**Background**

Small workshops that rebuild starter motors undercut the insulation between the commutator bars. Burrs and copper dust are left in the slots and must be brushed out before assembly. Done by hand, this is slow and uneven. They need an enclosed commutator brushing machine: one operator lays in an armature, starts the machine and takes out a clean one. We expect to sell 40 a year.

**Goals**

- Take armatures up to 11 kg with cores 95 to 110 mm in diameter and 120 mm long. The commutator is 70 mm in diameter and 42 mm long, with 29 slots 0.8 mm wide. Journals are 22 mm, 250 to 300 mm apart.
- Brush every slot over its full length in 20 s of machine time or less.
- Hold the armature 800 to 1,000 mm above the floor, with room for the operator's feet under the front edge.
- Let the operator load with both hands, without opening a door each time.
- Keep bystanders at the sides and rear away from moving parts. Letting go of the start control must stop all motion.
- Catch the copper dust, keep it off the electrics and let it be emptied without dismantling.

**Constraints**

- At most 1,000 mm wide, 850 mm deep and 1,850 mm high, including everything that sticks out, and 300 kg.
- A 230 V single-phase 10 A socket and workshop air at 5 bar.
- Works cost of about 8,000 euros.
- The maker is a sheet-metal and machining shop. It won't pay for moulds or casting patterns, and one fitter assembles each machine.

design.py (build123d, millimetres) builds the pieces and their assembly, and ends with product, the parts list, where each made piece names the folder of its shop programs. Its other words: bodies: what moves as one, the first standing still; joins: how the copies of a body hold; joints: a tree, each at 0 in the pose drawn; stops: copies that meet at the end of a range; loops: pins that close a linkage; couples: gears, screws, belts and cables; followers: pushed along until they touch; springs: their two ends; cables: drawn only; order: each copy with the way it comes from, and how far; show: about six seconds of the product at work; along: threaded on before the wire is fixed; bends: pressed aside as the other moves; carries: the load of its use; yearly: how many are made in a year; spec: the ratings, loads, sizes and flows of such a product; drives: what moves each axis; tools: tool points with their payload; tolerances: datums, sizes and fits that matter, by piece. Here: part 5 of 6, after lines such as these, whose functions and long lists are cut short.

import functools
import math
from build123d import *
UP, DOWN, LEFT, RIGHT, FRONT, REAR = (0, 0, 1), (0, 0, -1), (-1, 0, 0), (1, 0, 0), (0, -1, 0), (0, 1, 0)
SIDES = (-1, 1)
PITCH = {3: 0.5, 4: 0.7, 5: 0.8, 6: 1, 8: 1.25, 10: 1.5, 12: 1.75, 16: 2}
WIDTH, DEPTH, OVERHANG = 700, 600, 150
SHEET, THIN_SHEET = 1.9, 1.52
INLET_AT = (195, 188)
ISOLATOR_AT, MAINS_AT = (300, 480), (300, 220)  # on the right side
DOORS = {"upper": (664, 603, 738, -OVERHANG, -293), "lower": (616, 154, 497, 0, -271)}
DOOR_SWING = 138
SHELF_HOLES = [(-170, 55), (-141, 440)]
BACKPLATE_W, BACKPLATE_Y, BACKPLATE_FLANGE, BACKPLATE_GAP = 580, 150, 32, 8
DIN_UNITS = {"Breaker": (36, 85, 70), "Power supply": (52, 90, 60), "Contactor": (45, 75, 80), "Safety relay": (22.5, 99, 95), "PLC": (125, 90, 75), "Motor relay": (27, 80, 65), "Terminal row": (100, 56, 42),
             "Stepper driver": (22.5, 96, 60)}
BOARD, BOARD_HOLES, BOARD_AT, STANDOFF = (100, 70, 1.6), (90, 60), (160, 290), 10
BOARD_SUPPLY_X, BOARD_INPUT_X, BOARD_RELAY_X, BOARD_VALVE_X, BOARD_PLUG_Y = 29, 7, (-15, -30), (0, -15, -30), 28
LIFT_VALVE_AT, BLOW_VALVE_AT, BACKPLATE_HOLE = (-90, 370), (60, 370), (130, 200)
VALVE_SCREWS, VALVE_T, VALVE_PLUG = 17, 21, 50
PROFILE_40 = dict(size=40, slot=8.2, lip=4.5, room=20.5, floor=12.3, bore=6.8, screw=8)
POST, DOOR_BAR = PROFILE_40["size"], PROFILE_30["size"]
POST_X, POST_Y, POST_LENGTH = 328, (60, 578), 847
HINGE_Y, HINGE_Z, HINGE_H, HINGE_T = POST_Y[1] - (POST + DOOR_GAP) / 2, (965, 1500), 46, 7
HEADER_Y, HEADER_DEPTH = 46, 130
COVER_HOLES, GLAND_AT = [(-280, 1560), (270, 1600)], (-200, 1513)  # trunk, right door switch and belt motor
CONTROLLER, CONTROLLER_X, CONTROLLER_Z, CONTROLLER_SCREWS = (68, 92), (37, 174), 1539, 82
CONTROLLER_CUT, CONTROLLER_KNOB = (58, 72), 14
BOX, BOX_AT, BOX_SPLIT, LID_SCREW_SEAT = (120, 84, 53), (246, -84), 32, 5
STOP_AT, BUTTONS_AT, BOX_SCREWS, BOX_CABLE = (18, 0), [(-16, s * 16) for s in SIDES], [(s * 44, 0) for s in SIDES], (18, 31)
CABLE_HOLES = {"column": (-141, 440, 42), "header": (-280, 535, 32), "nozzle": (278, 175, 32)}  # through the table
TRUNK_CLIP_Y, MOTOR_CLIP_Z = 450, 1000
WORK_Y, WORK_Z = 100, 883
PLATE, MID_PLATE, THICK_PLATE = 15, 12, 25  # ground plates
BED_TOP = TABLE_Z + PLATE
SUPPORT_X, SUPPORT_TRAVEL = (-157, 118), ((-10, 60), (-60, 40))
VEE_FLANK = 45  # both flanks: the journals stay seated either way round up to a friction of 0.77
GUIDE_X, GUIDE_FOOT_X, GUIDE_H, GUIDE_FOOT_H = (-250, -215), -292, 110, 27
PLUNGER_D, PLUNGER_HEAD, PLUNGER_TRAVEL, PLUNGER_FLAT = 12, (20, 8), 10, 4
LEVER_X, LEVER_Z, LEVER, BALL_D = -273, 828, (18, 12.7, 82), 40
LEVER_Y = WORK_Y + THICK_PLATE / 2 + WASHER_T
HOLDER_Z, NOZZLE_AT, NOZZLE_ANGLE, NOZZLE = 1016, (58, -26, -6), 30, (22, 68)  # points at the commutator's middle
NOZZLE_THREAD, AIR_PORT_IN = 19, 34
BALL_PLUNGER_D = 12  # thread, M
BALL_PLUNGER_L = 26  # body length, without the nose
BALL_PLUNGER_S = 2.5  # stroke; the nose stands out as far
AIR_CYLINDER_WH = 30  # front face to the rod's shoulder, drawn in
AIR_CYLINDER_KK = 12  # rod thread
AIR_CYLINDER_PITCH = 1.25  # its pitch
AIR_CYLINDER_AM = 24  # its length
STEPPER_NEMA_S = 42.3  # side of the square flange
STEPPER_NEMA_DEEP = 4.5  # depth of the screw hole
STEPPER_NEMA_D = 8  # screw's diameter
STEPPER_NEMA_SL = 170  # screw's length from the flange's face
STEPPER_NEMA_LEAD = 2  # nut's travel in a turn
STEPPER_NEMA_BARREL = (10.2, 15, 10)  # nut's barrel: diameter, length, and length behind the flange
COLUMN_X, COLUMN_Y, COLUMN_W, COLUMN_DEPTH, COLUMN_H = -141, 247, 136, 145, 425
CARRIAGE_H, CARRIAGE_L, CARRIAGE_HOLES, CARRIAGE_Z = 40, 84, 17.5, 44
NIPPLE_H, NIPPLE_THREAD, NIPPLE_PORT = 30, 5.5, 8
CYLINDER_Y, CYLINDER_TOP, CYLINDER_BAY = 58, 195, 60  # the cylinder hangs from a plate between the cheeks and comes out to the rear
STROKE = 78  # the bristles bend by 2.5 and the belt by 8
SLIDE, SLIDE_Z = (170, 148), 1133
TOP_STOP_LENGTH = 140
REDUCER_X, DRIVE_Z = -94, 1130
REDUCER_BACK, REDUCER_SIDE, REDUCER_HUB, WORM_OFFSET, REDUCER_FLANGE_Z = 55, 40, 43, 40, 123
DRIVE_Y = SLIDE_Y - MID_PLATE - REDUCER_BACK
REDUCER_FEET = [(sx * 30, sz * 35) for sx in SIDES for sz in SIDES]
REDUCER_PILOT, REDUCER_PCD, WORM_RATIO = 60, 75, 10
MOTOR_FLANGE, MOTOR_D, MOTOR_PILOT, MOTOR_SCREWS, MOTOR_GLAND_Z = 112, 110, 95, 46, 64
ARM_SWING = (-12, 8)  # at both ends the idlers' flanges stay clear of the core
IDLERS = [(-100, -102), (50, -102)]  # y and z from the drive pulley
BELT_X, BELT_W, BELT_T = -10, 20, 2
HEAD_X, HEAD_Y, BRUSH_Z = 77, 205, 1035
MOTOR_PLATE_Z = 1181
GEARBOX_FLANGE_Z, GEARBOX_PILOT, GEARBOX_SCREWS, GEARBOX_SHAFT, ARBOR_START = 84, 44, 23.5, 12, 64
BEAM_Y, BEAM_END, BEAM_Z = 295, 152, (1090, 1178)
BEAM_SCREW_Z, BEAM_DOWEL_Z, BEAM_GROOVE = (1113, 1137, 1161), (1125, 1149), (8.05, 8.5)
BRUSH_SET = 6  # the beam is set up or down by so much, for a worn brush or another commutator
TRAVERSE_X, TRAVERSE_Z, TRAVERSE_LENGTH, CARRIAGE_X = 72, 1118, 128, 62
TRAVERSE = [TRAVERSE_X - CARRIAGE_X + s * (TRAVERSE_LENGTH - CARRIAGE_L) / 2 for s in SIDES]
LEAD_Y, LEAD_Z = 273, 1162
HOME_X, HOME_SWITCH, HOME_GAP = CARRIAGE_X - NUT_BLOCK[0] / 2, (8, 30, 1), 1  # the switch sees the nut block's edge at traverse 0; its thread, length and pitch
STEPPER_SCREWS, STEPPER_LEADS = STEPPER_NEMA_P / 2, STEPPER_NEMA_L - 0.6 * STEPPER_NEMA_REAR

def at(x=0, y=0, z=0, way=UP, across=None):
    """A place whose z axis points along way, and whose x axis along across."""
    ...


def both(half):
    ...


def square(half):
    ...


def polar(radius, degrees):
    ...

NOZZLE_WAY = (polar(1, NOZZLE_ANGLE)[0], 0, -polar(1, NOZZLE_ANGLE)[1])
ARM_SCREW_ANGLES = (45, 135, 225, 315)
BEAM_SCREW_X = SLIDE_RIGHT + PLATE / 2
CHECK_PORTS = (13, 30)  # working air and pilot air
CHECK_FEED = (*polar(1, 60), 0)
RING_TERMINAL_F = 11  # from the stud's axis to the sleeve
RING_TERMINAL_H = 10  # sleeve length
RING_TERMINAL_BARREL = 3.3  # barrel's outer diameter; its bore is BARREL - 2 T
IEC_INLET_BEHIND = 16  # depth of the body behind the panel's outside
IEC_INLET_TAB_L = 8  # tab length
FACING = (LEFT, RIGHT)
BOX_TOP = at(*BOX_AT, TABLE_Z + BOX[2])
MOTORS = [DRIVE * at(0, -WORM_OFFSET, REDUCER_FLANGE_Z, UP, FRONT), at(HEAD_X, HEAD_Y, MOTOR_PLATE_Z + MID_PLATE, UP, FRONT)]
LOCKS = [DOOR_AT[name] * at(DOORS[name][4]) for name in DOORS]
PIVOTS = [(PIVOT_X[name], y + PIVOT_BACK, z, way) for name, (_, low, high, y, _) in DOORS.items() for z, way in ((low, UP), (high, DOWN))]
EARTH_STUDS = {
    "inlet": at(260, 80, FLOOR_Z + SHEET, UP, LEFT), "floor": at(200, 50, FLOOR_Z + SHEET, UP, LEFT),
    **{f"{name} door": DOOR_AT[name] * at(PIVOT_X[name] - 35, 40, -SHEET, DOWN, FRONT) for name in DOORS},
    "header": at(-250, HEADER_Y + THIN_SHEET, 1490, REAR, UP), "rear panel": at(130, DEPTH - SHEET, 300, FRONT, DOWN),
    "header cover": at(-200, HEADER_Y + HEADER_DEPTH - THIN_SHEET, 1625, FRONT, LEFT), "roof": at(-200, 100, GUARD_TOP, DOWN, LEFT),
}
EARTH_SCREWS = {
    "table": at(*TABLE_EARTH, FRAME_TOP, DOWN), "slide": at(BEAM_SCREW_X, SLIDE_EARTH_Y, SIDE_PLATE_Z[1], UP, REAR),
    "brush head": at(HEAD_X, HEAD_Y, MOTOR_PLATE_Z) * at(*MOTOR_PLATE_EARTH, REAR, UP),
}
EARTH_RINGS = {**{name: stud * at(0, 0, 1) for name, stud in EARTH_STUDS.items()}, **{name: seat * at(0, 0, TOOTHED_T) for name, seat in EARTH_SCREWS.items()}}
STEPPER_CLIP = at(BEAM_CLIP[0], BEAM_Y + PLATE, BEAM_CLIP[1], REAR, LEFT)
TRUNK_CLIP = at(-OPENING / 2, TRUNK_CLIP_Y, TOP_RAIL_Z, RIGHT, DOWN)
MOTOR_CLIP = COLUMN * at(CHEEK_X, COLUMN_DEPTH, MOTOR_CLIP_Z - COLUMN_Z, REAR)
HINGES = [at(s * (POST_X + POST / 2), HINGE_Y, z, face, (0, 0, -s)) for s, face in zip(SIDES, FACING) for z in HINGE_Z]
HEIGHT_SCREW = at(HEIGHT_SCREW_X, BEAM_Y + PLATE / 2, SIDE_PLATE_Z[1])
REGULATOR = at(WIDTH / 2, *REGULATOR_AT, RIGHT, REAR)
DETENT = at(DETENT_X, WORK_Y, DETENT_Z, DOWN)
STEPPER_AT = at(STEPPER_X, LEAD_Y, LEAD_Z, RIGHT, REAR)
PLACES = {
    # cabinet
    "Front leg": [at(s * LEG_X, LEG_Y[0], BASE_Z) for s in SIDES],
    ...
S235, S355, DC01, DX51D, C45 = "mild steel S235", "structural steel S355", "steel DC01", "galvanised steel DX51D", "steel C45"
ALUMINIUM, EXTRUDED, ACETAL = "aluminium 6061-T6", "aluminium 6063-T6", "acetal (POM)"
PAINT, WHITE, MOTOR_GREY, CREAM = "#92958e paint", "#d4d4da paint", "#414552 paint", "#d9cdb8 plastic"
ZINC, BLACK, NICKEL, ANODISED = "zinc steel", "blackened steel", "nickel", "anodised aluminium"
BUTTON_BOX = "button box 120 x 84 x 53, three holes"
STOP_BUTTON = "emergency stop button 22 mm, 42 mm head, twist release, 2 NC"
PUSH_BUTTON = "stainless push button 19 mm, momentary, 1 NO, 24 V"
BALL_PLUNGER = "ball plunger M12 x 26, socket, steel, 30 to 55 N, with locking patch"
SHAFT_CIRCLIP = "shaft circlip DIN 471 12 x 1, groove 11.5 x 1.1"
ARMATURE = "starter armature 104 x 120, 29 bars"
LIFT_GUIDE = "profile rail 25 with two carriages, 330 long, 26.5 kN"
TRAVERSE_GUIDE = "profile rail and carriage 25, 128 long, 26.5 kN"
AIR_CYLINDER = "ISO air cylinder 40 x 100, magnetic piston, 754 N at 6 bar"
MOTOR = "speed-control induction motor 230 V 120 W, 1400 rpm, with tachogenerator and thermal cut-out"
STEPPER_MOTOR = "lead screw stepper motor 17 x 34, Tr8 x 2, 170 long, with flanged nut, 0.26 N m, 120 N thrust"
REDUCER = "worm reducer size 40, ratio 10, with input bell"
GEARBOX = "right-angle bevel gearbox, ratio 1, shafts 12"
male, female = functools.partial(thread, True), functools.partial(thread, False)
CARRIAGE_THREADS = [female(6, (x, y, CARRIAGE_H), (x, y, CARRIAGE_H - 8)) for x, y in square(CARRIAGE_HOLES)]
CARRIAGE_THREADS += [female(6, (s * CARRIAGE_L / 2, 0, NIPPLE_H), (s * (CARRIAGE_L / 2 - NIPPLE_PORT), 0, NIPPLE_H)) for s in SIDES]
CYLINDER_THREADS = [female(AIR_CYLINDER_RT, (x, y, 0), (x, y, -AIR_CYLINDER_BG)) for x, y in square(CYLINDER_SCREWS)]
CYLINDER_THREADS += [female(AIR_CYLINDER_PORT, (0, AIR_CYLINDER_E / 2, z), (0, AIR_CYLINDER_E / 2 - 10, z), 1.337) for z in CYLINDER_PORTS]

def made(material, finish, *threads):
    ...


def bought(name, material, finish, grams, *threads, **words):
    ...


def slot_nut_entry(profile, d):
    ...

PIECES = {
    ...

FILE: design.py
    "Button box lid": bought(BUTTON_BOX, "ABS V0", "#d6d3c6 plastic", 75),
    "Lid screw": {"bought": "ISO4762 M4x25"},
    "Stop button body": bought(STOP_BUTTON, "PA6", "chrome", 40, male(22, (0, 0, 0), (0, 0, -20), 1.5)),
    "Stop button head": bought(STOP_BUTTON, "PA6", "red plastic", 14),
    "Stop button nut": bought(STOP_BUTTON, "PA6", "grey plastic", 4, female(22, (0, 0, 0), (0, 0, 6), 1.5)),
    "Push button": bought(PUSH_BUTTON, "stainless steel", "chrome", 18, male(19, (0, 0, 0), (0, 0, -18), 1)),
    "Push button nut": bought(PUSH_BUTTON, "brass", "nickel", 3, female(19, (0, 0, 0), (0, 0, 3), 1)),
    "Bed": made(S355, BLACK),
    "Bed screw": {"bought": "ISO4762 M8x20"},
    "Bed end screw": {"bought": "ISO4762 M8x25"},
    "Winding block": made(ACETAL, "grey plastic"),
    "Winding block screw": {"bought": "ISO10642 M4x25"},
    "Small dowel": {"bought": "ISO2338 6x16"},
    "Small diamond pin": bought("diamond locating pin 6 x 16, shank p6, hardened", "steel", "ground steel", 3),
    "Support": made(C45, BLACK),
    "Support nut": bought("T-slot nut DIN 508 M8 x 10", "steel", BLACK, 13, female(8, (0, 0, 6), (0, 0, -6))),
    "Support washer": {"bought": "ISO7089 M8"},
    "Support screw": {"bought": "ISO4762 M8x25"},
    "Vee plate": made(C45, "ground steel"),
    "Vee screw": {"bought": "ISO4762 M5x16"},
    "Oil wick": bought("round felt wick 10 x 8, soaked in oil", "felt", "grey felt", 0.4),
    "Back rest": made(ACETAL, "grey plastic"),
    "Back rest washer": {"bought": "ISO7089 M4"},
    "Back rest screw": {"bought": "ISO4762 M4x12", "finish": BLACK},
    "Stop guide": made(S355, BLACK),
    "Guide screw": {"bought": "ISO10642 M6x30"},
    "Plunger": made(C45, NICKEL),
    "Plunger circlip": bought(SHAFT_CIRCLIP, "spring steel", BLACK, 0.496, flexible=True),
    "Plunger pin": bought("shoulder screw 8 x 25, M6, ISO 7379", "alloy steel", BLACK, 17, male(6, (0, 0, 0), (0, 0, -11))),
    "Detent body": bought(BALL_PLUNGER, "mild steel", BLACK, 17.5, male(BALL_PLUNGER_D, (0, 0, -BALL_PLUNGER_L), (0, 0, 0))),
    "Detent ball": bought(BALL_PLUNGER, "hardened steel", "ground steel", 2.1),
    "Stop spring": made("spring steel", BLACK),
    "Stop lever": made(S235, NICKEL),
    "Lever washer": bought("nylon washer 8.4 x 16 x 3", "PA6", "white plastic", 0.5),
    "Lever pivot": bought("shoulder screw 8 x 16, M6, ISO 7379", "alloy steel", BLACK, 13, male(6, (0, 0, 0), (0, 0, -11))),
    "Lever stud": bought("stud M8 x 55, class 10.9", "alloy steel", BLACK, 18, male(8, (0, 0, 0), (0, 0, -55))),
    "Lever nut": {"bought": "ISO4032 M8", "finish": BLACK},
    "Ball knob": bought("ball knob DIN 319 40, M8", "plastic", CREAM, 42, female(8, (0, 0, 0), (0, 0, 16))),
    "Nozzle holder": made(ALUMINIUM, "#d9cdb8 paint", female(12, NOZZLE_AT, tuple(Vector(NOZZLE_AT) - Vector(NOZZLE_WAY) * (NOZZLE_THREAD + 3)))),
    "Holder nut": slot_nut_entry(PROFILE_40, 6),
    "Holder washer": bought("wide washer 6.4 x 18 x 1.6", "steel", ZINC, 2.8),
    "Holder screw": {"bought": "ISO4762 M6x25"},
    "Nozzle": made(ALUMINIUM, ANODISED, male(12, (0, 0, -3), (0, 0, -NOZZLE_THREAD))),
    "Nozzle fitting": bought("push-in fitting M6 for 6 mm tube", "brass", "nickel", 9, male(6, (0, 0, 0), (0, 0, -6))),
    "Armature core": bought(ARMATURE, "steel", "#9b9a94 paint", 7900, prop=True),
    "Armature winding": bought(ARMATURE, "copper", "#4a1a20 paint", 700, prop=True),
    "Armature risers": bought(ARMATURE, "copper", "#c4bdb0 paint", 700, prop=True),
    "Armature collar": bought(ARMATURE, "bakelite", "#b03a2c plastic", 90, prop=True),
    "Armature commutator": bought(ARMATURE, "copper", "copper", 750, prop=True),
    "Column base": made(S355, BLACK),
    "Base screw": {"bought": "ISO4762 M10x30"},
    "Base dowel": {"bought": "ISO2338 8x16"},
    "Diamond pin": bought("diamond locating pin 8 x 16, shank p6, hardened", "steel", "ground steel", 5),
    "Column plate": made(S355, BLACK),
    "Column cheek": made(S355, BLACK),
    "Column screw": {"bought": "ISO10642 M8x30"},
    "Cheek screw": {"bought": "ISO10642 M8x30", "finish": BLACK},
    "Column bridge": made(S355, BLACK, female(16, (0, CYLINDER_Y, 0), (0, CYLINDER_Y, -PLATE))),
    "Bridge screw": {"bought": "ISO10642 M6x25", "finish": BLACK},
    "Cylinder plate": made(S355, BLACK),
    "Top stop": bought("stop bolt M16 x 140 with urethane tip", "steel", BLACK, 205, male(16, (0, 0, 8), (0, 0, TOP_STOP_LENGTH))),
    "Top stop nut": {"bought": "ISO4035 M16", "finish": BLACK},
    "Stop block": made(C45, BLACK),
    "Stop block screw": {"bought": "ISO4762 M8x50", "finish": BLACK},
    "Depth screw": {"bought": "ISO4017 M12x45", "finish": BLACK},
    "Depth nut": {"bought": "ISO4035 M12", "finish": BLACK},
    "Lift rail": bought(LIFT_GUIDE, "bearing steel", "ground steel", 1060),
    "Lift rail screw": {"bought": "ISO4762 M6x25", "finish": BLACK},
    "Lift carriage": bought(LIFT_GUIDE, "bearing steel", "ground steel", 510, *CARRIAGE_THREADS),
    "Grease nipple": bought("grease nipple DIN 71412 A, M6, straight", "steel", ZINC, 3, male(6, (0, 0, 0), (0, 0, -NIPPLE_THREAD))),
    "Cylinder body": bought(AIR_CYLINDER, "aluminium", ANODISED, 755, *CYLINDER_THREADS),
    "Cylinder rod": bought(AIR_CYLINDER, "chromed steel C45", "chrome", 365, male(AIR_CYLINDER_KK, (0, 0, AIR_CYLINDER_WH), (0, 0, AIR_CYLINDER_WH + AIR_CYLINDER_AM), AIR_CYLINDER_PITCH)),
    "Rod washer": {"bought": "ISO7089 M12"},
    "Rod nut": {"bought": "ISO4035 M12x1.25"},
    "Cylinder screw": {"bought": "ISO4762 M6x30", "finish": BLACK},
    "Check valve": bought("pilot-operated check valve with meter-out throttle and hand release, G1/4, twin working port and pilot port for 6 mm tube", "brass", "nickel", 85, male(13.16, (0, 0, 0), (0, 0, -8), 1.337)),
    "Reed switch": bought("cylinder reed switch 24 V with clamp screw", "PA6", "black plastic", 1),
    "Slide plate": made(S355, NICKEL),
    "Carriage screw": {"bought": "ISO4762 M6x16", "finish": BLACK},
    "Lift lug": made(S355, BLACK),
    "Lug screw": {"bought": "ISO4762 M8x20", "finish": BLACK},
    "Reducer adapter": made(S355, NICKEL),
    "Adapter screw": {"bought": "ISO4762 M6x25", "finish": BLACK},
    "Reducer screw": {"bought": "ISO10642 M6x20"},
    "Reducer housing": bought(REDUCER, "aluminium", "#2c4c84 paint", 1050, *[female(6, (x, REDUCER_BACK, z), (x, REDUCER_BACK - 10, z)) for x, z in REDUCER_FEET]),
    "Reducer cover": bought(REDUCER, "aluminium", "aluminium", 130, *[female(6, (*polar(REDUCER_PCD / 2, a), 0), (*polar(REDUCER_PCD / 2, a), -12)) for a in ARM_SCREW_ANGLES]),
    "Reducer bell": bought(REDUCER, "aluminium", "#a5a5a3 paint", 620, *[female(8, (x, y, 0), (x, y, -10)) for x, y in square(MOTOR_SCREWS)]),
    "Oil plug": bought(REDUCER, "steel", ZINC, 9),
    "Reducer worm": bought(REDUCER, "steel", "ground steel", 420),
    "Reducer wheel": bought(REDUCER, "bronze", "bronze", 700),
    "Worm bearing": bought(REDUCER, "bearing steel", "ground steel", 40),
    "Wheel bearing": bought(REDUCER, "bearing steel", "ground steel", 115),
    "Motor case": bought(MOTOR, "aluminium", MOTOR_GREY, 1150),
    "Motor stator": bought(MOTOR, "electrical steel", "copper", 2100),
    "Motor rotor": bought(MOTOR, "steel", "ground steel", 1150),
    "Fan cover": bought(MOTOR, "steel", MOTOR_GREY, 250),
    "Rating plate": bought(MOTOR, "aluminium", "aluminium", 4),
    "Motor bearing": bought(MOTOR, "bearing steel", "ground steel", 45),
    "Motor screw": {"bought": "ISO4762 M8x18", "finish": BLACK},
    "Drive shaft": made(C45, BLACK),
    "Drive key": bought("parallel key DIN6885 A 6 x 6 x 25, steel C45", "steel C45", "bright steel", 7),
    "Drive pulley": made(ALUMINIUM, ANODISED),
    "Shaft washer": bought("shaft end washer 6.6 x 24 x 2", "steel", ZINC, 6),
    "Shaft lock washer": bought("wedge lock washer pair M6, DIN 25201, 6.5 x 10.8 x 1.8", "steel", ZINC, 0.7),
    "Shaft screw": {"bought": "ISO4762 M6x16"},
    "Arm plate": made(ALUMINIUM, ANODISED),
    "Arm washer": {"bought": "ISO7089 M6"},
    "Arm screw": {"bought": "ISO4762 M6x25"},
    "Idler axle": made(C45, BLACK),
    "Axle washer": bought("heavy washer DIN 7349 M8, 8.4 x 21 x 4", "steel", ZINC, 9),
    "Axle screw": {"bought": "ISO4762 M8x25"},
    "Axle circlip": bought(SHAFT_CIRCLIP, "spring steel", BLACK, 0.496, flexible=True),
    "Idler pulley": made(ALUMINIUM, ANODISED),
    "Idler circlip": bought("bore circlip DIN 472 28 x 1.2, groove 29.4 x 1.3", "spring steel", BLACK, 1.777, flexible=True),
    "Idler inner ring": {"bought": "BEARING 6001"},
    "Idler outer ring": {"bought": "BEARING 6001"},
    "Belt": bought("endless flat belt 20 x 2, 540 long, rubber on polyamide fabric, 200 N at 3.5% stretch", "rubber NBR", "black rubber", 28),
    "Side plate": made(S355, BLACK),
    "Side plate screw": {"bought": "ISO4762 M6x30", "finish": BLACK},
    "Beam": made(S355, BLACK, female(HOME_SWITCH[0], *[(HOME_X - TRAVERSE_X, y, LEAD_Z - TRAVERSE_Z) for y in (0, PLATE)], HOME_SWITCH[2])),
    "Beam screw": {"bought": "ISO4762 M6x30", "finish": BLACK},
    "Beam washer": {"bought": "ISO7089 M6", "finish": BLACK},
    "Beam dowel": {"bought": "ISO2338 8x16"},
    "Height bracket": made(S235, BLACK),
    "Height bracket screw": {"bought": "ISO4762 M5x16", "finish": BLACK},
    "Height screw": {"bought": "ISO4017 M6x35", "finish": BLACK},
    "Height nut": {"bought": "ISO7040 M6", "finish": BLACK},
    "Home switch": bought("inductive proximity switch M8 x 1, 24 V DC, range 2 mm", "brass", "nickel", 12, male(HOME_SWITCH[0], (0, 0, 0), (0, 0, HOME_SWITCH[1]), HOME_SWITCH[2])),
    "Home switch nut": {"bought": "ISO4035 M8x1"},
    "Traverse rail": bought(TRAVERSE_GUIDE, "bearing steel", "ground steel", 410),
    "Traverse carriage": bought(TRAVERSE_GUIDE, "bearing steel", "ground steel", 510, *CARRIAGE_THREADS),
    "Traverse rail screw": {"bought": "ISO4762 M6x25", "finish": BLACK},
    "Stepper bracket": made(S355, BLACK),
    "Stepper caps": bought(STEPPER_MOTOR, "die-cast aluminium", "aluminium", 53.2, *[female(3, (x, y, 0), (x, y, -STEPPER_NEMA_DEEP)) for x, y in square(STEPPER_SCREWS)]),
    "Stepper stator": bought(STEPPER_MOTOR, "laminated steel", "black paint", 162.6),
    "Stepper leads": bought(STEPPER_MOTOR, "copper wire in pvc", "red plastic", 0.23),
    "Stepper screw": {"bought": "ISO4762 M3x16", "finish": BLACK},
    "Screw bracket": made(S355, BLACK),
    "Bracket screw": {"bought": "ISO4762 M5x25", "finish": BLACK},
    "Lead screw": bought(STEPPER_MOTOR, "stainless steel 304", "ground steel", 58, male(STEPPER_NEMA_D, (0, 0, 3), (0, 0, STEPPER_NEMA_SL), STEPPER_NEMA_LEAD)),
    "Hand knob": made(ALUMINIUM, ANODISED),
    "Knob set screw": {"bought": "ISO4026 M5x12"},
    "Lead nut": bought(STEPPER_MOTOR, "brass", "brass", 14, female(STEPPER_NEMA_D, *[(0, 0, z - STEPPER_NEMA_BARREL[2]) for z in (0, STEPPER_NEMA_BARREL[1])], STEPPER_NEMA_LEAD)),
    "Lead nut screw": {"bought": "ISO4762 M3x10", "finish": BLACK},
    "Nut block": made(C45, BLACK),
    "Nut block screw": {"bought": "ISO4762 M5x16", "finish": BLACK},
    "Head plate": made(ALUMINIUM, ANODISED),
    "Head plate screw": {"bought": "ISO4762 M6x12", "finish": BLACK},
    "Motor plate": made(ALUMINIUM, ANODISED),
    "Motor plate screw": {"bought": "ISO4762 M6x20"},
    "Coupling housing": made(ALUMINIUM, ANODISED),
    "Housing screw": {"bought": "ISO4762 M5x90", "finish": BLACK},
    "Housing nut": {"bought": "ISO7040 M5", "finish": BLACK},
    "Coupling": bought("jaw coupling 32 x 48, keyed clamp hubs 14 and 12", "aluminium", ANODISED, 90),
    "Gearbox case": bought(GEARBOX, "aluminium", "#a5a5a3 paint", 820),
    "Gearbox pinion": bought(GEARBOX, "steel", "ground steel", 140),
    "Gearbox wheel": bought(GEARBOX, "steel", "ground steel", 170),
    "Pinion bearing": bought(GEARBOX, "bearing steel", "ground steel", 22),
    "Spindle bearing": bought(GEARBOX, "bearing steel", "ground steel", 22),
    "Brush arbor": made(C45, NICKEL),
    "Arbor set screw": {"bought": "ISO4026 M5x8"},
    "Brush": bought("wheel brush 83 x 12, bore 12, plain nylon bristles 0.3 x 20", "nylon bristles", "black plastic", 60),
    "Brush flange": made("phenolic laminate", "#7a3526 plastic"),
    "Brush washer": {"bought": "ISO7089 M12"},
    "Brush nut": {"bought": "ISO7040 M12"},
}
for name, entry in PIECES.items():
    if "bought" not in entry:
        entry["folder"] = name.lower().replace(" ", "_")


def every(*names):
    """The copies of these pieces; a name with a number stands for itself."""
    return [copy for name in names for copy in ([f"{name}-{k + 1}" for k in range(len(PLACES[name]))] if name in PLACES else [name])]


def share(k, of, *names):
    """The k-th of so many equal shares of each piece's copies."""
    return [copy for name in names for n in [len(PLACES[name]) // of] for copy in every(name)[k * n:(k + 1) * n]]


def way_of(copy, local=UP):
    name, _, number = copy.rpartition("-")
    place = PLACES[name][int(number) - 1]
    return tuple(round(v, 6) + 0.0 for v in (place * Location(local)).position - place.position)


def put(*names, way=None, travel=60):
    return [{"put": every(*names), **({"from": way, "travel": travel} if way else {})}]


def fit(*names, travel=45, local=UP):
    """Each copy comes along its own axis; those of one direction go in together."""
    chosen = every(*names)
    return [{"put": [c for c in chosen if way_of(c, local) == way], "from": way, "travel": travel} for way in dict.fromkeys(way_of(c, local) for c in chosen)]


def group(name, steps, way, travel):
    return [{"group": name, "steps": steps}, {"put": [f"@{name}"], "from": way, "travel": travel}]


def joined(how, *pairs):
    return [[a, b, how] for first, second in pairs for a, b in zip(every(*first.split(", ")), every(*second.split(", ")) * 16)]


def hinge(name, on, moves, place, axis, limits=None, **words):
    return {"name": name, "type": "hinge", "on": on, "moves": moves, "at": place, "axis": axis, **({"range": limits} if limits else {}), **words}


def slide(name, on, moves, place, axis, limits, **words):
    return {**hinge(name, on, moves, place, axis, limits, **words), "type": "slide"}


def stop(joint, value, *between):
    return {"joint": joint, "at": value, "between": between}


def earth_point(name):
    """Stud, ring terminal, washer and nut, or a second washer and a screw in place of stud and nut, in the order in which they go on."""
    k = list(EARTH_RINGS).index(name) + 1
    clamped = [(f"Earth ring-{k}", f"Earth sleeve-{k}"), (f"Earth washer-{k}",)]
    if name in EARTH_STUDS:
        return [(f"Earth stud-{k}",), *clamped, (f"Earth nut-{k}",)]
    return [(f"Earth washer-{k + len(EARTH_SCREWS)}",), *clamped, (f"Earth screw-{k - len(EARTH_STUDS)}",)]


def earth_parts(name):
    return [copy for layer in earth_point(name) for copy in layer]


def earth_steps(name):
    return [step for layer in earth_point(name) for step in fit(*layer, travel=25)]


ARMATURE_PARTS = [name for name in PLACES if name.startswith("Armature")]
SIDE_NAMES, END_NAMES = ("left", "right"), ("front", "rear")
SUPPORT_PARTS = ("Support", "Support nut", "Support washer", "Support screw", "Vee plate", "Vee screw", "Oil wick", "Back rest", "Back rest washer", "Back rest screw")
BED_PINS, *VEE_PINS, SIDE_PINS = zip(every("Small dowel"), every("Small diamond pin"))
SIDE_DOOR_PARTS = ("Door stile", "Door rail", "Door corner screw", "Door pane", "Door gasket", "Hinge door leaf", "Hinge door nut", "Hinge door screw", "Door strike", "Strike nut", "Strike screw")
MOTOR_PARTS = ("Motor case", "Motor stator", "Fan cover", "Rating plate", "Motor bearing")
REDUCER_PARTS = ("Reducer housing", "Reducer cover", "Reducer bell", "Oil plug", "Worm bearing", "Wheel bearing")
STEPPER_PARTS = ("Stepper caps", "Stepper stator", "Stepper leads")
GEARBOX_PARTS = ("Gearbox case", "Pinion bearing", "Spindle bearing")

BODIES = {
    "frame": [],
    "slide": every("Slide plate", "Lift carriage", "Grease nipple", "Carriage screw", "Lift lug", "Lug screw", "Cylinder rod", "Rod washer", "Rod nut", "Reducer adapter", "Adapter screw", "Reducer screw", *REDUCER_PARTS,
                   "Arm washer", "Arm screw", "Side plate", "Side plate screw", *SIDE_PINS, "Beam screw", "Beam washer", "Beam dowel", "Height bracket", "Height bracket screw")
    + share(0, 2, *MOTOR_PARTS, "Motor screw") + earth_parts("slide"),
    "height screw": every("Height screw", "Height nut"),
    "beam": every("Beam", "Traverse rail", "Traverse rail screw", "Stepper bracket", "Screw bracket", "Bracket screw", *STEPPER_PARTS, "Stepper screw", "Home switch", "Home switch nut", "Stepper cable clip", "Clip screw-3"),
    "belt rotor": every("Motor rotor-1", "Reducer worm"),
    "drive pulley": every("Reducer wheel", "Drive shaft", "Drive key", "Drive pulley", "Shaft washer", "Shaft lock washer", "Shaft screw"),
    "arm": every("Arm plate", "Idler axle", "Axle washer", "Axle screw", "Axle circlip", "Idler inner ring", "Belt"),
    **{f"{end} idler": share(k, 2, "Idler pulley", "Idler circlip", "Idler outer ring") for k, end in enumerate(END_NAMES)},
    "brush head": every("Traverse carriage", "Head plate", "Head plate screw", "Nut block", "Nut block screw", "Lead nut", "Lead nut screw", "Motor plate", "Motor plate screw", "Coupling housing", "Housing screw", "Housing nut", *GEARBOX_PARTS)
    + share(1, 2, *MOTOR_PARTS, "Motor screw") + earth_parts("brush head"),
    "lead screw": every("Lead screw", "Hand knob", "Knob set screw"),
    "brush rotor": every("Motor rotor-2", "Coupling", "Gearbox pinion"),
    "brush": every("Gearbox wheel", "Brush arbor", "Arbor set screw", "Brush", "Brush flange", "Brush washer", "Brush nut"),
    "armature": every(*ARMATURE_PARTS),
    **{f"{side} support": share(k, 2, *SUPPORT_PARTS) + every(*VEE_PINS[k]) for k, side in enumerate(SIDE_NAMES)},
    "plunger": every("Plunger", "Plunger circlip", "Plunger pin"),
    "detent": every("Detent ball"),
    "lever": every("Stop lever", "Lever stud", "Lever nut", "Ball knob"),
    **{f"{name} door": every(f"{name.title()} door") + earth_parts(f"{name} door") + share(k, 2, "Lock barrel", "Lock nut") for k, name in enumerate(DOORS)},
    **{f"{name} lock": share(k, 2, "Lock plug", "Lock cam") for k, name in enumerate(DOORS)},
    **{f"{side} door": share(k, 2, *SIDE_DOOR_PARTS) for k, side in enumerate(SIDE_NAMES)},
    "belt knob": ["Speed knob-1"],
    "brush knob": ["Speed knob-2"],
    "stop button": ["Stop button head-1"],
    "air sleeve": ["Inlet valve sleeve-1"],
}

JOINS = joined(
    "weld",  # MIG seams on the frame, stitch welds on the sheets, drawn-arc studs
    ("Front leg", "Bottom cross rail-1"), ("Rear leg", "Bottom cross rail-2"), ("Front leg, Rear leg", "Bottom side rail"), ("Front leg, Rear leg", "Ring side rail"),
    ("Foot pad", "Front leg-1, Rear leg-1, Front leg-2, Rear leg-2"), ("Ring cross rail", "Ring side rail-1"), ("Ring cross rail", "Ring side rail-2"),
    ("Table lug", "Ring side rail-1, Ring side rail-1, Ring side rail-2, Ring side rail-2"), ("Bottom side rail", "Floor sheet"),
    ("Front leg", "Front panel"), ("Front leg", "Left panel, Right panel"), ("Rear leg", "Left panel, Right panel"), ("Left panel, Right panel, Front panel, Backplate lug", "Shelf"),
    ("Knee strip", "Left panel, Right panel"), ("Knee cheek", "Knee strip"), ("Keeper", "Left panel, Front leg-1"),
    ("Upper door lug, Lower door lug", "Front panel"), ("Upper door lug", "Right panel"), ("Lower door lug", "Front leg-2"),
    ("Earth stud", "Floor sheet, Floor sheet, Upper door, Lower door, Header pan, Rear panel, Header cover, Roof"),
) + joined(
    "press", ("Board standoff, Mounting nut", "Backplate"), ("Backplate nut", "Floor sheet"), ("Regulator nut", "Right panel"), ("Header cover nut", "Header cover"), ("Controller nut", "Header pan"),
    ("Base dowel, Diamond pin", "Table"), *[(pins, "Table, Support, Slide plate") for pins in ("Small dowel", "Small diamond pin")], ("Beam dowel", "Side plate"), ("Post cap", "Post"), ("Oil wick", "Vee plate"),
    ("Idler outer ring", "Idler pulley-1, Idler pulley-1, Idler pulley-2, Idler pulley-2"),
) + joined(
    "snap", ("Post strip", "Post-1, Post-3"), ("Rail strip", "Top cross rail-1"), ("Display", "Header pan"), ("Mains inlet", "Right panel"),
    ("Breaker, Power supply, Contactor, Motor relay, Safety relay, PLC", "Upper mounting rail"), ("Terminal row, Stepper driver", "Lower mounting rail"),
) + joined(
    "clamp", ("Reed switch", "Cylinder body"), ("Motor rotor-2, Gearbox pinion", "Coupling"),
) + joined("rests", ("Chip tray", "Shelf"))

LEVER_SWING = math.degrees(math.atan(PLUNGER_TRAVEL / (WORK_Z - LEVER_Z)))
UNLOAD, UNLOAD_LIFT = (0, *polar(1, 178 - VEE_FLANK)), 70  # the armature is lifted along the front flanks until it is free, and comes out to the front under the belt
DRIVE_AXIS = (BELT_X, DRIVE_Y, DRIVE_Z)
LEAD_TRAVEL = -STEPPER_NEMA_LEAD / 360  # of the brush head, for each degree of the lead screw
HEIGHT_TRAVEL = -PITCH[6] / 360  # of the beam, for each degree of the height screw
# The depth screw sets the stroke between 66 and 93, and the front idler's axle shifts in its slot to tighten the belt; neither is listed as a joint
JOINTS = [
    slide("lift", "frame", "slide", (COLUMN_X, COLUMN_Y - CARRIAGE_H, SLIDE_Z), UP, (-STROKE, 0)),
    hinge("belt drive", "slide", "drive pulley", DRIVE_AXIS, RIGHT),
    hinge("belt rotor", "slide", "belt rotor", (REDUCER_X, DRIVE_Y - WORM_OFFSET, DRIVE_Z), UP),
    hinge("arm swing", "slide", "arm", DRIVE_AXIS, RIGHT, ARM_SWING, holds_by=["Arm washer-1", "Arm plate-1"]),
    *[hinge(f"{end} idler", "arm", f"{end} idler", (BELT_X, DRIVE_Y + y, DRIVE_Z + z), RIGHT) for end, (y, z) in zip(END_NAMES, IDLERS)],
    hinge("height screw", "slide", "height screw", tuple(HEIGHT_SCREW.position), UP, both(-BRUSH_SET / HEIGHT_TRAVEL)),
    slide("brush height", "slide", "beam", (BEAM_SCREW_X, BEAM_Y, BEAM_SCREW_Z[1]), UP, both(BRUSH_SET), holds_by=["Beam washer-1", "Beam-1"]),
    hinge("lead screw", "beam", "lead screw", (TRAVERSE_X, LEAD_Y, LEAD_Z), RIGHT, [x / LEAD_TRAVEL for x in reversed(TRAVERSE)]),
    slide("traverse", "beam", "brush head", (CARRIAGE_X, BEAM_Y - CARRIAGE_H, TRAVERSE_Z), RIGHT, TRAVERSE),
    hinge("brush", "brush head", "brush", (HEAD_X, WORK_Y, BRUSH_Z), REAR),
    hinge("brush rotor", "brush head", "brush rotor", (HEAD_X, HEAD_Y, MOTOR_PLATE_Z), UP),
    {**slide("work", "frame", "armature", (0, WORK_Y, WORK_Z), UNLOAD, (0, UNLOAD_LIFT), about=RIGHT, loose=True), "type": "turn-slide"},
    *[slide(f"{side} support", "frame", f"{side} support", (SUPPORT_X[k], WORK_Y, BED_TOP), RIGHT, SUPPORT_TRAVEL[k], holds_by=[f"Support nut-{k + 1}", "Bed-1"]) for k, side in enumerate(SIDE_NAMES)],
    hinge("stop lever", "frame", "lever", (LEVER_X, LEVER_Y, LEVER_Z), FRONT, (0, LEVER_SWING)),
    slide("plunger", "frame", "plunger", (GUIDE_X[1], WORK_Y, WORK_Z), LEFT, (0, PLUNGER_TRAVEL), holds_by=["Detent ball-1", "Plunger-1"]),
    slide("detent", "frame", "detent", tuple(DETENT.position), UP, (0, BALL_PLUNGER_S)),
    *[hinge(f"{name} door", "frame", f"{name} door", PIVOTS[2 * k][:3], UP, (0, DOOR_SWING), after={f"{name} lock": 90}) for k, name in enumerate(DOORS)],
    *[hinge(f"{name} lock", f"{name} door", f"{name} lock", tuple(LOCKS[k].position), FRONT, (0, 90), holds_by=[f"Lock cam-{k + 1}", f"Keeper-{k + 1}"]) for k, name in enumerate(DOORS)],
    *[hinge(f"{side} door", "frame", f"{side} door", (s * (POST_X + POST / 2 + HINGE_T), HINGE_Y, HINGE_Z[0]), (0, 0, s), (0, 180)) for s, side in zip(SIDES, SIDE_NAMES)],
    *[hinge(name, "frame", name, (x, HEADER_Y, CONTROLLER_Z + CONTROLLER_KNOB), FRONT, both(135)) for name, x in zip(("belt knob", "brush knob"), CONTROLLER_X)],
    slide("stop button", "frame", "stop button", tuple((BOX_TOP * at(*STOP_AT)).position), DOWN, (0, 4), holds_by=["Stop button head-1", "Stop button body-1"]),
    slide("air valve", "frame", "air sleeve", (-WIDTH / 2, *INLET_AT), RIGHT, (0, 8)),
]

STOPS = [
    stop("lift", 0, "Cylinder rod-1", "Top stop-1"), stop("lift", -STROKE, "Lift lug-1", "Depth screw-1"),
    *[stop("arm swing", value, "Arm plate-1", "Arm screw-1") for value in ARM_SWING],
    *[stop("brush height", s * BRUSH_SET, "Beam-1", "Beam screw-2") for s in SIDES],
    *[stop("traverse", value, "Traverse carriage-1", bracket) for value, bracket in zip(TRAVERSE, every("Stepper bracket", "Screw bracket"))],
    *[stop(f"{side} support", value, f"{part}-{k + 1}", "Bed-1") for k, side in enumerate(SIDE_NAMES) for value, part in zip(SUPPORT_TRAVEL[k], ("Support nut", "Support"))],
    stop("plunger", 0, "Plunger circlip-1", "Stop guide-1"), stop("plunger", PLUNGER_TRAVEL, "Plunger-1", "Stop guide-1"),
    *[stop(f"{name} door", value, f"{name.title()} door-1", other) for k, name in enumerate(DOORS) for value, other in ((0, f"Keeper-{k + 1}"), (DOOR_SWING, "Front panel-1"))],
    *[stop(f"{side} door", 0, f"Door strike-{k + 1}", f"Door catch-{k + 1}") for k, side in enumerate(SIDE_NAMES)],  # the catch's magnet also holds the door there
    *[stop(f"{side} door", 180, f"Hinge door leaf-{2 * k + 1}", f"Hinge post leaf-{2 * k + 1}") for k, side in enumerate(SIDE_NAMES)],
]

COUPLES = [
    {"follows": "belt rotor", "drive": "belt drive", "ratio": WORM_RATIO, "between": ["Reducer worm-1", "Reducer wheel-1"], "unit": True},
    *[{"follows": f"{end} idler", "drive": "belt drive", "between": [f"Idler pulley-{k + 1}", "Drive pulley-1"], "belt": "Belt-1"} for k, end in enumerate(END_NAMES)],
    {"follows": "brush rotor", "drive": "brush", "ratio": 1, "between": ["Gearbox pinion-1", "Gearbox wheel-1"], "unit": True},
    {"follows": "traverse", "drive": "lead screw", "ratio": LEAD_TRAVEL, "between": ["Lead nut-1", "Lead screw-1"]},
    {"follows": "brush height", "drive": "height screw", "ratio": HEIGHT_TRAVEL, "between": ["Beam-1", "Height screw-1"]},
]


def glazed(pane_copy, gasket_copy, way, travel):
    """The gasket is laid round the pane's edge, and both slide into the slots."""
    return group(pane_copy.lower(), [*put(pane_copy), {"put": [gasket_copy], "in_place": "wound"}], way, travel)


def side_door_steps(k):
    mine = lambda *names: share(k, 2, *names)
    (front, rear), (low, high), screws = mine("Door stile"), mine("Door rail"), mine("Door corner screw")
    return [
        *put(front), *put(low, high, way=REAR), *put(*screws[:2], way=FRONT), *glazed(*mine("Door pane", "Door gasket"), REAR, 450), *put(*mine("Strike nut"), way=REAR, travel=330),
        *put(rear, way=REAR), *put(*screws[2:], way=REAR), *put(*mine("Hinge door nut"), way=UP, travel=700), *fit(*mine("Door strike")), *fit(*mine("Strike screw")),
    ]

def idler_steps(k):
    mine = lambda *names: share(k, 2, *names)
    bearings = [step for pair in zip(mine("Idler inner ring"), mine("Idler outer ring")) for step in put(*pair, way=RIGHT, travel=30)]
    return group(f"{END_NAMES[k]} idler", [*put(*mine("Idler pulley")), *bearings, *fit(*mine("Idler circlip"), travel=15)], RIGHT, 35)


def motor_steps(k):
    """The screws' heads are set in from the side, under the fan cover."""
    screws = share(k, 2, "Motor screw")
    sideways = [tuple(place.position - MOTORS[k].position - Vector(0, 0, 8)) for place in PLACES["Motor screw"][4 * k:4 * k + 4]]
    return put(*share(k, 2, *MOTOR_PARTS, "Motor rotor"), way=UP) + [{"put": [c], "path": [(0, 0, 22), (x / 9, y / 9, 0), (0, 0, 300)]} for c, (x, y, _) in zip(screws, sideways)]


ORDER = [
    # welded cabinet
    *put("Foot pad"), *put("Front leg", "Rear leg", way=UP), *put("Bottom cross rail", way=UP), *put("Bottom side rail", way=UP),
    *group("floor", [*put("Floor sheet"), *fit("Backplate nut"), *fit("Earth stud-1", "Earth stud-2")], UP, 620),
    *put("Front panel", way=FRONT), *put("Upper door lug", "Lower door lug", way=REAR, travel=8),
    *put("Left panel", way=LEFT), *group("right panel", [*put("Right panel"), *fit("Regulator nut")], RIGHT, 60), *put("Keeper-2", way=RIGHT, travel=20),
    *group("shelf", [*put("Shelf"), *put("Backplate lug", way=DOWN)], UP, 225), *put("Keeper-1", way=RIGHT, travel=20),
    *put("Ring side rail", way=UP), *put("Ring cross rail", way=UP), *put("Table lug", way=UP), *put("Knee cheek", way=(0, -0.707, -0.707)), *put("Knee strip", way=(0, -0.707, -0.707)),
    # feet, inlets and electrics
    *group("feet", [*put("Foot base-1", "Foot stud-1"), *put("Foot nut-1", way=UP, travel=70)], DOWN, 60),
    *[step for k in (2, 3, 4) for step in group(f"foot {k}", [*put(f"Foot base-{k}", f"Foot stud-{k}"), *put(f"Foot nut-{k}", way=UP, travel=70)], DOWN, 60)],
    *earth_steps("inlet")[1:], *earth_steps("floor")[1:], *fit("Cabinet grommet-1", "Cabinet grommet-2", travel=10),
    {"put": ["Chip tray-1"], "path": [(0, 0, 1), (0, -420, 0)]}, *fit("Door washer", travel=10),
    *[step for k, name in enumerate(DOORS, 1) for step in group(f"{name} door", [
        *put(f"{name.title()} door"), *earth_steps(f"{name} door"), *put(f"Lock barrel-{k}", f"Lock plug-{k}", way=FRONT), *fit(f"Lock nut-{k}"),
    ], FRONT, 60)],
    *[{"put": [cam], "path": [(0, 15, 0), (60, 0, 0), (0, 800, 0)]} for cam in every("Lock cam")],
    *[{"put": [pivot], "path": [(0, 0, 20 * way_of(pivot)[2]), (0, 800, 0)]} for pivot in every("Door pivot")],
    *group("backplate", [
        *put("Backplate"), *put("Board standoff", way=REAR), *fit("Mounting nut"), *fit("Upper mounting rail", "Lower mounting rail"), *fit("Mounting rail screw"),
        *fit("Breaker", "Power supply", "Contactor", "Motor relay", "Safety relay", "PLC", "Terminal row", "Stepper driver"), *fit("Driver board"), *fit("Board screw"),
        *fit("Lift valve", "Blow valve"), *fit("Valve screw"), *fit("Cabinet grommet-3"),
    ], REAR, 600), *fit("Backplate screw"),
    *put("Inlet valve body", "Inlet valve sleeve", way=LEFT), *fit("Inlet valve nut"), *fit("Isolator handle"), *put("Isolator switch", way=LEFT), *fit("Mains inlet"),
    *fit("Cabinet grommet-4", "Cabinet grommet-5", travel=10), *fit("Filter regulator"), *fit("Regulator screw"),
    # table with its posts
    *group("table", [*put("Table"), *fit("Base dowel", "Diamond pin", *BED_PINS), *fit("Column bush", "Table bush", travel=25), *earth_steps("table"), *fit("Post"), *fit("Post screw")], UP, 60), *fit("Table screw"),
    # column, slide and heads; their screws go in with medium thread locker
    *group("column", [
        *put("Column base"), *fit("Column plate"), *put("Column cheek-1", way=LEFT), *put("Column cheek-2", way=RIGHT), *fit("Cheek screw"), *fit("Column screw"),
        *group("cylinder", [*put("Cylinder body", "Cylinder rod"), *fit("Cylinder plate", travel=160), *fit("Cylinder screw"), *fit("Check valve"), *fit("Reed switch", travel=10)], REAR, 160),
        *fit(*share(0, 2, "Bridge screw")),
        *put("Lift rail", way=FRONT), *fit("Lift rail screw"), *put("Lift carriage", way=UP, travel=210), *fit("Grease nipple", travel=10),
        *put("Stop block", way=FRONT), *fit("Stop block screw"), *group("depth stop", [*put("Depth screw"), *put("Depth nut", way=DOWN)], UP, 45),
        *fit("Rod washer"), {"put": ["Lift lug-1"], "path": [(0, 0, 26), (0, -140, 0)]}, *group("slide plate", [*put("Slide plate"), *fit(*SIDE_PINS)], FRONT, 60), *fit("Carriage screw", "Lug screw"), *fit("Rod nut"),
        *put("Column bridge", way=UP), *fit(*share(1, 2, "Bridge screw")), *fit("Top stop", travel=100), *fit("Top stop nut", travel=70), *fit("Motor cable clip"), *fit("Clip screw-2"),
    ], UP, 60), *fit("Base screw"),
    *group("beam", [
        *put("Beam"), *put("Traverse rail", way=FRONT), *fit("Traverse rail screw"), *put("Traverse carriage", way=RIGHT, travel=120),
        *group("side plate", [*put("Side plate"), *fit("Beam dowel")], FRONT, 60), *fit("Beam washer"), *fit("Beam screw"),
        *group("traverse drive", [
            *put("Stepper bracket"), *put(*STEPPER_PARTS, "Lead screw", way=LEFT, travel=180), *fit("Stepper screw"),
            *group("nut block", [*put("Nut block"), *fit("Lead nut"), *fit("Lead nut screw")], RIGHT, 130),
        ], FRONT, 60), *put("Screw bracket", way=RIGHT), *fit("Bracket screw"), *fit("Hand knob"), *fit("Knob set screw"),
        *group("height setting", [*put("Height bracket"), *fit("Height screw"), *fit("Height nut")], UP, 40), *fit("Height bracket screw"),
        *put("Head plate", way=FRONT), *fit("Head plate screw", "Nut block screw"), *fit("Home switch"), *fit("Home switch nut"), *earth_steps("slide"), *fit("Stepper cable clip"), *fit("Clip screw-3"),
    ], RIGHT, 40), *fit("Side plate screw"),
    *group("belt head", [
        *put(*REDUCER_PARTS, "Reducer worm", "Reducer wheel"), *put("Reducer adapter", way=REAR), *fit("Reducer screw"),
        *group("arm", [*put("Arm plate"), *fit("Idler axle"), *fit("Axle washer"), *fit("Axle screw"), *idler_steps(0), *idler_steps(1), *fit("Axle circlip", travel=10)], RIGHT, 30),
        *fit("Arm washer"), *fit("Arm screw"), *group("drive shaft", [*put("Drive shaft"), *fit("Drive key")], RIGHT, 100), *fit("Drive pulley"), *fit("Shaft washer"), *fit("Shaft lock washer"), *fit("Shaft screw"),
        {"put": ["Belt-1"], "in_place": "wound"},  # it is endless, and is stretched over the pulleys' flanges
    ], FRONT, 250), *fit("Adapter screw", travel=250), *motor_steps(0),
    *group("brush head", [
        *put(*GEARBOX_PARTS, "Gearbox pinion", "Gearbox wheel"), *fit("Coupling"), *fit("Coupling housing", travel=70), *fit("Motor plate"), *fit("Housing screw", travel=90),
        *[{"put": [copy], "path": [(0, 0, -12), (2 * x, 2 * y, 0)]} for copy, (x, y) in zip(every("Housing nut"), square(GEARBOX_SCREWS))],
        *fit("Brush arbor"), *fit("Arbor set screw"), *fit("Brush"), *fit("Brush flange"), *fit("Brush washer"), *fit("Brush nut"),
    ], FRONT, 250), *fit("Motor plate screw"), *motor_steps(1), *earth_steps("brush head"),
    # fixture
    *group("fixture", [
        *put("Bed"), *fit("Winding block"), *fit("Winding block screw"), *fit("Support"), *put("Support nut", way=DOWN), *fit("Support washer"), *fit("Support screw"),
        *fit(*VEE_PINS[0], *VEE_PINS[1]), *put("Vee plate", way=RIGHT), *fit("Vee screw"), *fit("Oil wick", travel=15), *fit("Back rest"), *fit("Back rest washer"), *fit("Back rest screw"),
        *group("end stop", [
            *put("Stop guide"), *put("Stop spring", way=RIGHT), *put("Plunger", way=RIGHT, travel=100), *fit("Plunger circlip"), *put("Detent body", "Detent ball", way=UP),
            *fit("Lever washer"), *put("Stop lever", way=REAR), *fit("Lever pivot", "Plunger pin"), *fit("Lever stud"), *fit("Lever nut", travel=50), *fit("Ball knob"),
        ], UP, 100), *fit("Guide screw"),
    ], (0, 0, 1), 10), *fit("Bed screw", "Bed end screw"),
    *fit("Button box base"), *fit("Button box screw"),
    *group("button lid", [*put("Button box lid"), *put("Stop button body", "Stop button head", way=UP), *fit("Push button"), *fit("Stop button nut", "Push button nut")], UP, 60), *fit("Lid screw"),
    # guard and header
    *put("Holder nut", "Header nut", "Hinge post nut", way=UP, travel=700), *put("Nozzle holder", way=LEFT, travel=30), *fit("Holder washer"), *fit("Holder screw"), *fit("Nozzle", travel=25), *fit("Nozzle fitting"),
    *put("Side sill", "Rear sill", way=UP), *fit("Side sill screw", "Rear sill screw"), *glazed(*every("Rear pane", "Rear gasket"), UP, 830),
    *group("header", [*put("Header pan"), *fit("Controller nut"), *earth_steps("header"), *put("Header bar", way=DOWN), *fit("Header bar screw")], UP, 220), *fit("Header screw"),
    *fit("Display", travel=90), *put("Speed controller-1", "Speed knob-1", way=FRONT, travel=110), *put("Speed controller-2", "Speed knob-2", way=FRONT, travel=110), *fit("Controller screw"),
    *group("header cover", [*put("Header cover"), *earth_steps("header cover"), *fit("Header cover nut", travel=10), *fit("Header grommet", travel=10), *fit("Gland body", "Gland seal", "Gland dome nut"), *put("Gland locknut", way=FRONT)], REAR, 110), *fit("Header cover screw"),
    *[step for k in (1, 2) for step in group(f"top side rail {k}", [*put(f"Top side rail-{k}"), *put(f"Catch nut-{k}", *every("Clip nut")[k - 1:], way=FRONT, travel=400)], UP, 60)],
    *[step for k in (1, 2) for step in group(f"top cross rail {k}", [*put(f"Top cross rail-{k}"), *put(f"Roof nut-{k}", f"Roof nut-{k + 2}", way=RIGHT, travel=530)], UP, 60)],
    *fit("Top rail screw", travel=65), *fit("Door catch"), *fit("Catch screw"), *fit("Trunk clip"), *fit("Clip screw-1"), *group("roof", [*put("Roof"), *earth_steps("roof")], UP, 45), *fit("Roof screw"), *fit("Post cap"), *fit("Post strip", "Rail strip"),
    *[step for k, side in enumerate(SIDE_NAMES) for step in group(f"{side} door", side_door_steps(k), FACING[k], 60)],
    *[step for k in range(len(HINGES)) for step in put(*share(k, len(HINGES), "Hinge post leaf", "Hinge door leaf"), way=FACING[k // 2])], *fit("Hinge post screw", "Hinge door screw"),
    *group("rear panel", [*put("Rear panel"), *earth_steps("rear panel")], REAR, 60), *fit("Rear panel screw"),
    {"put": every(*ARMATURE_PARTS), "path": [tuple(Vector(UNLOAD) * UNLOAD_LIFT), (0, -260, 0)]},
]


def laid(d, *corners, body="frame"):
    """Points and headings of a run that is fixed to one body, its corners rounded to 3.3 diameters."""
    corners = [Vector(c) for c in corners]
    ways = [(b - a).normalized() for a, b in zip(corners, corners[1:])]
    run = [(corners[0], ways[0])]
    for corner, before, after in zip(corners[1:], ways, ways[1:]):
        reach = 3.3 * d * math.tan(math.radians(before.get_angle(after)) / 2)
        run += [(corner - before * reach, before), (corner + after * reach, after)]
    return [(body, tuple(point), tuple(way)) for point, way in run + [(corners[-1], ways[-1])]]


def cable(d, finish, *corners, start=()):
    """start: the free length that comes from a moving body."""
    return {"d": d, "finish": finish, "through": [*start, *laid(d, *corners)]}


def terminal(copy, x, face, out=16):
    """Where a wire enters the upper or lower face of a unit on a mounting rail."""
    name, _, number = copy.rpartition("-")
    return PLACES[name][int(number) - 1].position + Vector(x, -out, face[2] * DIN_UNITS[name][1] / 2)


def level(point, z):
    return (point[0], point[1], z) if isinstance(point, tuple) else (point.X, point.Y, z)


def link(d, finish, a, b, z):
    """From one terminal to another, by a run at the height z."""
    return cable(d, finish, a, level(a, z), level(b, z), b)


def down_to_rail(unit, x, u, v, z):
    """From the height z down through the shelf's front grommet, at u and v from its centre, to a terminal."""
    hole, end = (SHELF_HOLES[0][0] + u, SHELF_HOLES[0][1] + v), terminal(unit, x, DOWN)
    return [level(hole, z), level(hole, 390), (end.X, hole[1], 275), (end.X, hole[1], 215), level(end, 215), end]


def trunk(u, v, unit, x):
    """From the header's grommet through the clip, and down beside the rear post to a terminal."""
    (hx, hz), (tx, ty, _), clip = COVER_HOLES[0], CABLE_HOLES["header"], (TRUNK_CLIP * at(18, 0, 11.2)).position
    run = [(hx, 290, hz), (clip.X, clip.Y - 40, clip.Z), (clip.X, clip.Y + 25, clip.Z), (tx, ty, clip.Z), (tx, ty, 695)]
    return [Vector(p) + Vector(u, v, v) for p in run] + down_to_rail(unit, x, u - 9, v, 695 + v)


def column_way(u, v, z):
    x, y, _ = CABLE_HOLES["column"]
    return (x + u, y + v, z)


def header_way(u, v, y):
    return (COVER_HOLES[0][0] + u, y, COVER_HOLES[0][1] + v)


def board_plug(x, face):
    return Vector(BOARD_AT[0] + x, BACKPLATE_Y - STANDOFF - 4, BOARD_AT[1] + face[2] * (BOARD_PLUG_Y + 3))


def through_backplate(u, w, start):
    """From a terminal down to the backplate's grommet, and out behind it."""
    x, z = BACKPLATE_HOLE[0] + u, BACKPLATE_HOLE[1] + w
    return [start, *[level(start, z)] * (abs(start.X - x) > 20), (x, start.Y, z), (x, 225, z)]


def earth_tail(name, body="frame"):
    barrel = EARTH_RINGS[name] * at(RING_TERMINAL_F + RING_TERMINAL_H - 4, 0, RING_TERMINAL_BARREL / 2)
    return laid(3, barrel.position, (barrel * at(15)).position, body=body)


def down_the_column(clip, hole, z):
    """Through the clip on the column's cheek and the bush in the table, at these places from their centres, down to the height z."""
    inside = (MOTOR_CLIP * at(15, 0, 8.2)).position + Vector(clip)
    return [level(inside, MOTOR_CLIP_Z + 40), level(inside, 965), column_way(*hole, 870), column_way(*hole, z)]


def check_feed(check, top):
    """From the height top into a check valve's feed port."""
    bend, port = ((check * at(*Vector(CHECK_FEED) * reach + Vector(0, 0, CHECK_PORTS[0]))).position for reach in (50, 19))
    return [level(bend, top), bend, port]


def pilot_hose(check, other, aside):
    """From one check valve's branch to the other's pilot port; the two hoses pass each other half way."""
    (start, out), (end, into) = ([(valve * at(x, 0, z)).position for x in (19, 42)] for valve, z in zip((check, other), CHECK_PORTS))
    return cable(6, HOSE, start, out, (start + end) / 2 + Vector(aside, 0, 0), into, end)


def at_regulator(*points):
    return [(REGULATOR * at(*point)).position for point in points]


def gland_tail(k, body):
    return [(body, tuple((MOTORS[k] * at(-x, 0, MOTOR_GLAND_Z)).position), way_of(f"Motor case-{k + 1}", LEFT)) for x in (56, 70)]


GREY, DARK, BROWN, BLUE, EARTH, HOSE = "grey rubber", "black rubber", "brown rubber", "blue rubber", "green-yellow rubber", "#3a7fc4 rubber"
INLET_TABS = WIDTH / 2 - IEC_INLET_BEHIND - IEC_INLET_TAB_L
PLUG_Y, PLUG_Z = HEADER_Y + 91, CONTROLLER_Z - 20
VALVE_Y, VALVE_Z = BACKPLATE_Y + SHEET + 11, LIFT_VALVE_AT[1]
SIGNAL_ROW, POWER_ROW = every("Terminal row")
STEPPER_PLUG, STEPPER_GRIP = (STEPPER_AT * at(0, -STEPPER_NEMA_S / 2 - 12, -STEPPER_LEADS)).position, (STEPPER_CLIP * at(10.5, 0, 3.7)).position
LOWER_CHECK, UPPER_CHECK = PLACES["Check valve"]
COILS = [BLOW_VALVE_AT[0] - VALVE_PLUG, *[LIFT_VALVE_AT[0] - s * VALVE_PLUG for s in SIDES]]
NOZZLE_PORT = (PLACES["Nozzle fitting"][0] * at(0, 0, 10)).position
STOP_CONTACTS = (BOX_TOP * at(*STOP_AT, -38)).position
BOX_HOLE = (BOX_AT[0] + BOX_CABLE[0], BOX_AT[1] + BOX_CABLE[1])

# Rails and drivers:
#   230 V, 6 A: inlet, isolator, breaker; from there to the power supply, and through both contactors in series to the motor relays.
#   24 V, 2.5 A: power supply to PLC, safety relay and display; the driver board and the stepper driver get it through the safety relay, the stepper driver also through motor relay 4.
#   Belt motor, 1.1 A, and its tachogenerator: motor relay 1, speed controller 1 in the header, grey cable to the motor's gland; motor relay 3 reverses it at the controller.
#   Brush motor, 1.1 A, and its tachogenerator: motor relay 2, speed controller 2, back to terminal row 2, cable up the column.
#   Traverse motor, 1.3 A: step and direction from the PLC, stepper driver, cable up the column; it finds its zero at the home switch before each down stroke.
#   Earth: inlet to a stud of its own; a second stud to terminal row 2; from there to both doors, rear panel, table, header pan, header cover, roof, slide and brush head.
#   Both coils of the lift valve, blow valve and motor relays 1 and 2: one transistor each on the driver board, switched by the PLC; motor relay 3 straight from the PLC.
#   Reed switches, home switch and pressure switch: terminal row 1 to the PLC's inputs.
#   Stop button, door switches and reset button: two channels to the safety relay, which drops both contactors and both drivers' supply; the lift then stands where it is.
#   Start button, hold to run: it lies in the safety relay's output to the contactors, the driver board and the coil of motor relay 4, and the PLC reads it there; let go, it stops both motors, the lift and the traverse.
#   Air, 5 bar: slide valve, regulator, blow valve to the nozzle, lift valve to a check valve on each port of the cylinder, which lifts with 628 N and pulls down with 528 N.
#   Each line's pressure opens the other line's check valve, whose throttle meters the air out at 100 mm/s. Without current the lift valve vents both lines, and the check valves lock the slide.
# Single cores run from the inlet to the breaker, to the earth points and in the button box; every other line is a hose or a cable with all its cores
CABLES = [
    # live and neutral: inlet, main switch, breaker
    *[cable(3, colour, (INLET_TABS, y, MAINS_AT[1] - 2), (300, y, MAINS_AT[1] - 2), (300, y, ISOLATOR_AT[1] - 24)) for colour, y in ((BROWN, MAINS_AT[0] - 7), (BLUE, MAINS_AT[0] + 7))],
    *[cable(3, colour, (x, ISOLATOR_AT[0], ISOLATOR_AT[1] + 24), (x, ISOLATOR_AT[0], z), (x, pole.Y, z), level(pole, z), pole)
      for colour, x, z, pole in ((BROWN, 311, 564, terminal("Breaker-1", -9, UP)), (BLUE, 325, 556, terminal("Breaker-1", 9, UP)))],
    # earth
    cable(3, EARTH, (225, 80, 150), (205, 80, 150), (205, 110, 151), (305, 110, 175), (305, 250, 175), (280, MAINS_AT[0], MAINS_AT[1] + 2), (INLET_TABS, MAINS_AT[0], MAINS_AT[1] + 2), start=earth_tail("inlet")[:1]),
    cable(3, EARTH, (140, 50, 151), (120, 50, 151), (-24, 134, 151), terminal(POWER_ROW, 36, DOWN), start=earth_tail("floor")),
    cable(3, EARTH, (245, -75, 660), (245, -75, 725), (245, -30, 725), *down_to_rail(POWER_ROW, 20, 4, 0, 725), start=earth_tail("upper door", "upper door")),
    cable(3, EARTH, (245, 60, 200), (245, 60, 170), (-32, 134, 170), terminal(POWER_ROW, 28, DOWN), start=earth_tail("lower door", "lower door")),
    cable(3, EARTH, (130, 595, 250), (134, 595, 190), *reversed(through_backplate(4, -10, terminal(POWER_ROW, 44, DOWN))[:-1]), start=earth_tail("rear panel")),
    cable(3, EARTH, (-180, 380, 783), (-160, 380, 783), (-160, 380, 682), *down_to_rail(POWER_ROW, 4, 0, -12, 682), start=earth_tail("table")),
    cable(3, EARTH, (-250, 50, 1530), (-250, 50, COVER_HOLES[0][1] - 7.5), header_way(-3, -7.5, 110), *trunk(-3, -7.5, POWER_ROW, 12), start=earth_tail("header")),
    cable(3, EARTH, (-240, 171, 1625), (-258, 171, 1625), level(header_way(8.2, -1.4, 122), 1625), header_way(8.2, -1.4, 122), *trunk(8.2, -1.4, POWER_ROW, -16.5), start=earth_tail("header cover")),
    cable(3, EARTH, (-245, 100, 1644), level(header_way(1.6, 1, 100), 1644), header_way(1.6, 1, 100), *trunk(1.6, 1, POWER_ROW, -47), start=earth_tail("roof")),
    cable(3, EARTH, *down_the_column((2.5, -4), (-9, 9), 642), *down_to_rail(POWER_ROW, -2, -5, 14, 642), start=[*earth_tail("slide", "slide"), ("slide", (-50, 275, 1218), (0, 0.8, 0.6)), ("slide", (-52, 345, 1210), (0, 0.7, -0.7))]),
    cable(3, EARTH, *down_the_column((1.2, 5.3), (-13, 4), 647), *down_to_rail(POWER_ROW, -32, -11, 14, 647), start=[*earth_tail("brush head", "brush head"), ("brush head", (85, 300, 1240), (-0.4, 0.9, 0))]),
    # 230 V on the backplate, with cores of 0.75 mm2
    link(6, DARK, terminal("Breaker-1", -8, DOWN), terminal("Power supply-1", 5, DOWN), 380),
    link(6, DARK, terminal("Breaker-1", 8, DOWN), terminal("Contactor-1", 10, DOWN), 368),
    link(6, DARK, terminal("Contactor-1", 0, UP), terminal("Contactor-2", 0, UP), 515),
    link(6, DARK, terminal("Contactor-2", 10, DOWN), terminal("Motor relay-1", 7, DOWN), 385),
    link(6, DARK, terminal("Motor relay-1", 7, UP), terminal("Motor relay-2", -7, UP), 515),
    *[link(6, DARK, terminal(f"Motor relay-{k}", -7, DOWN, out), terminal(POWER_ROW, x, UP, out), 360) for k, x, out in ((1, 20, 9), (2, -12, 16), (3, -36, 23))],
    # 24 V and signals on the backplate
    link(4, BLUE, terminal("Power supply-1", 0, UP), terminal("PLC-1", -40, UP), 565),
    link(4, BLUE, terminal("PLC-1", 40, UP), terminal("Safety relay-1", -6, UP), 525),
    *[link(4, BLUE, terminal("Safety relay-1", 6, UP, out), terminal(f"Contactor-{k}", x, UP, out), z) for k, x, out, z in ((1, 12, 28, 545), (2, -12, 40, 533))],
    link(6, BLUE, terminal("PLC-1", -45, DOWN), terminal(SIGNAL_ROW, 10, UP), 360),
    link(6, BLUE, terminal("Safety relay-1", -5, DOWN), terminal(SIGNAL_ROW, 42, UP), 360),  # both stop channels, reset and start, 8 x 0.25 mm2
    link(4, BLUE, terminal("Safety relay-1", 5, DOWN, 45), board_plug(BOARD_SUPPLY_X, UP), 355),
    link(4, BLUE, terminal("PLC-1", 40, DOWN, 35), board_plug(BOARD_INPUT_X, UP), 345),
    *[link(4, BLUE, terminal(f"Motor relay-{k}", 0, DOWN, 30), board_plug(x, UP), z) for k, x, z in zip((1, 2), BOARD_RELAY_X, (376, 368))],
    link(4, BLUE, terminal("PLC-1", 52, DOWN, 28), terminal("Motor relay-3", 6, DOWN, 30), 390),
    link(4, BLUE, terminal("PLC-1", 20, DOWN, 45), terminal("Stepper driver-1", 5, UP, 38), 383),
    link(4, BLUE, terminal("Safety relay-1", 0, DOWN, 60), terminal("Motor relay-4", 0, DOWN, 30), 376),  # its coil, and the stepper driver's supply
    link(4, BLUE, terminal("Motor relay-4", -7, DOWN, 42), terminal("Stepper driver-1", -5, UP, 38), 368),
    # valve coils and pressure switch
    *[cable(4, DARK, *through_backplate(u, w, board_plug(x, DOWN)), (BACKPLATE_HOLE[0] + u, 225, z), (coil, VALVE_Y, z), (coil, VALVE_Y, VALVE_Z + 36))
      for u, w, x, z, coil in zip((15, 6, -4), (4, 8, 12), BOARD_VALVE_X, (450, 442, 434), COILS)],
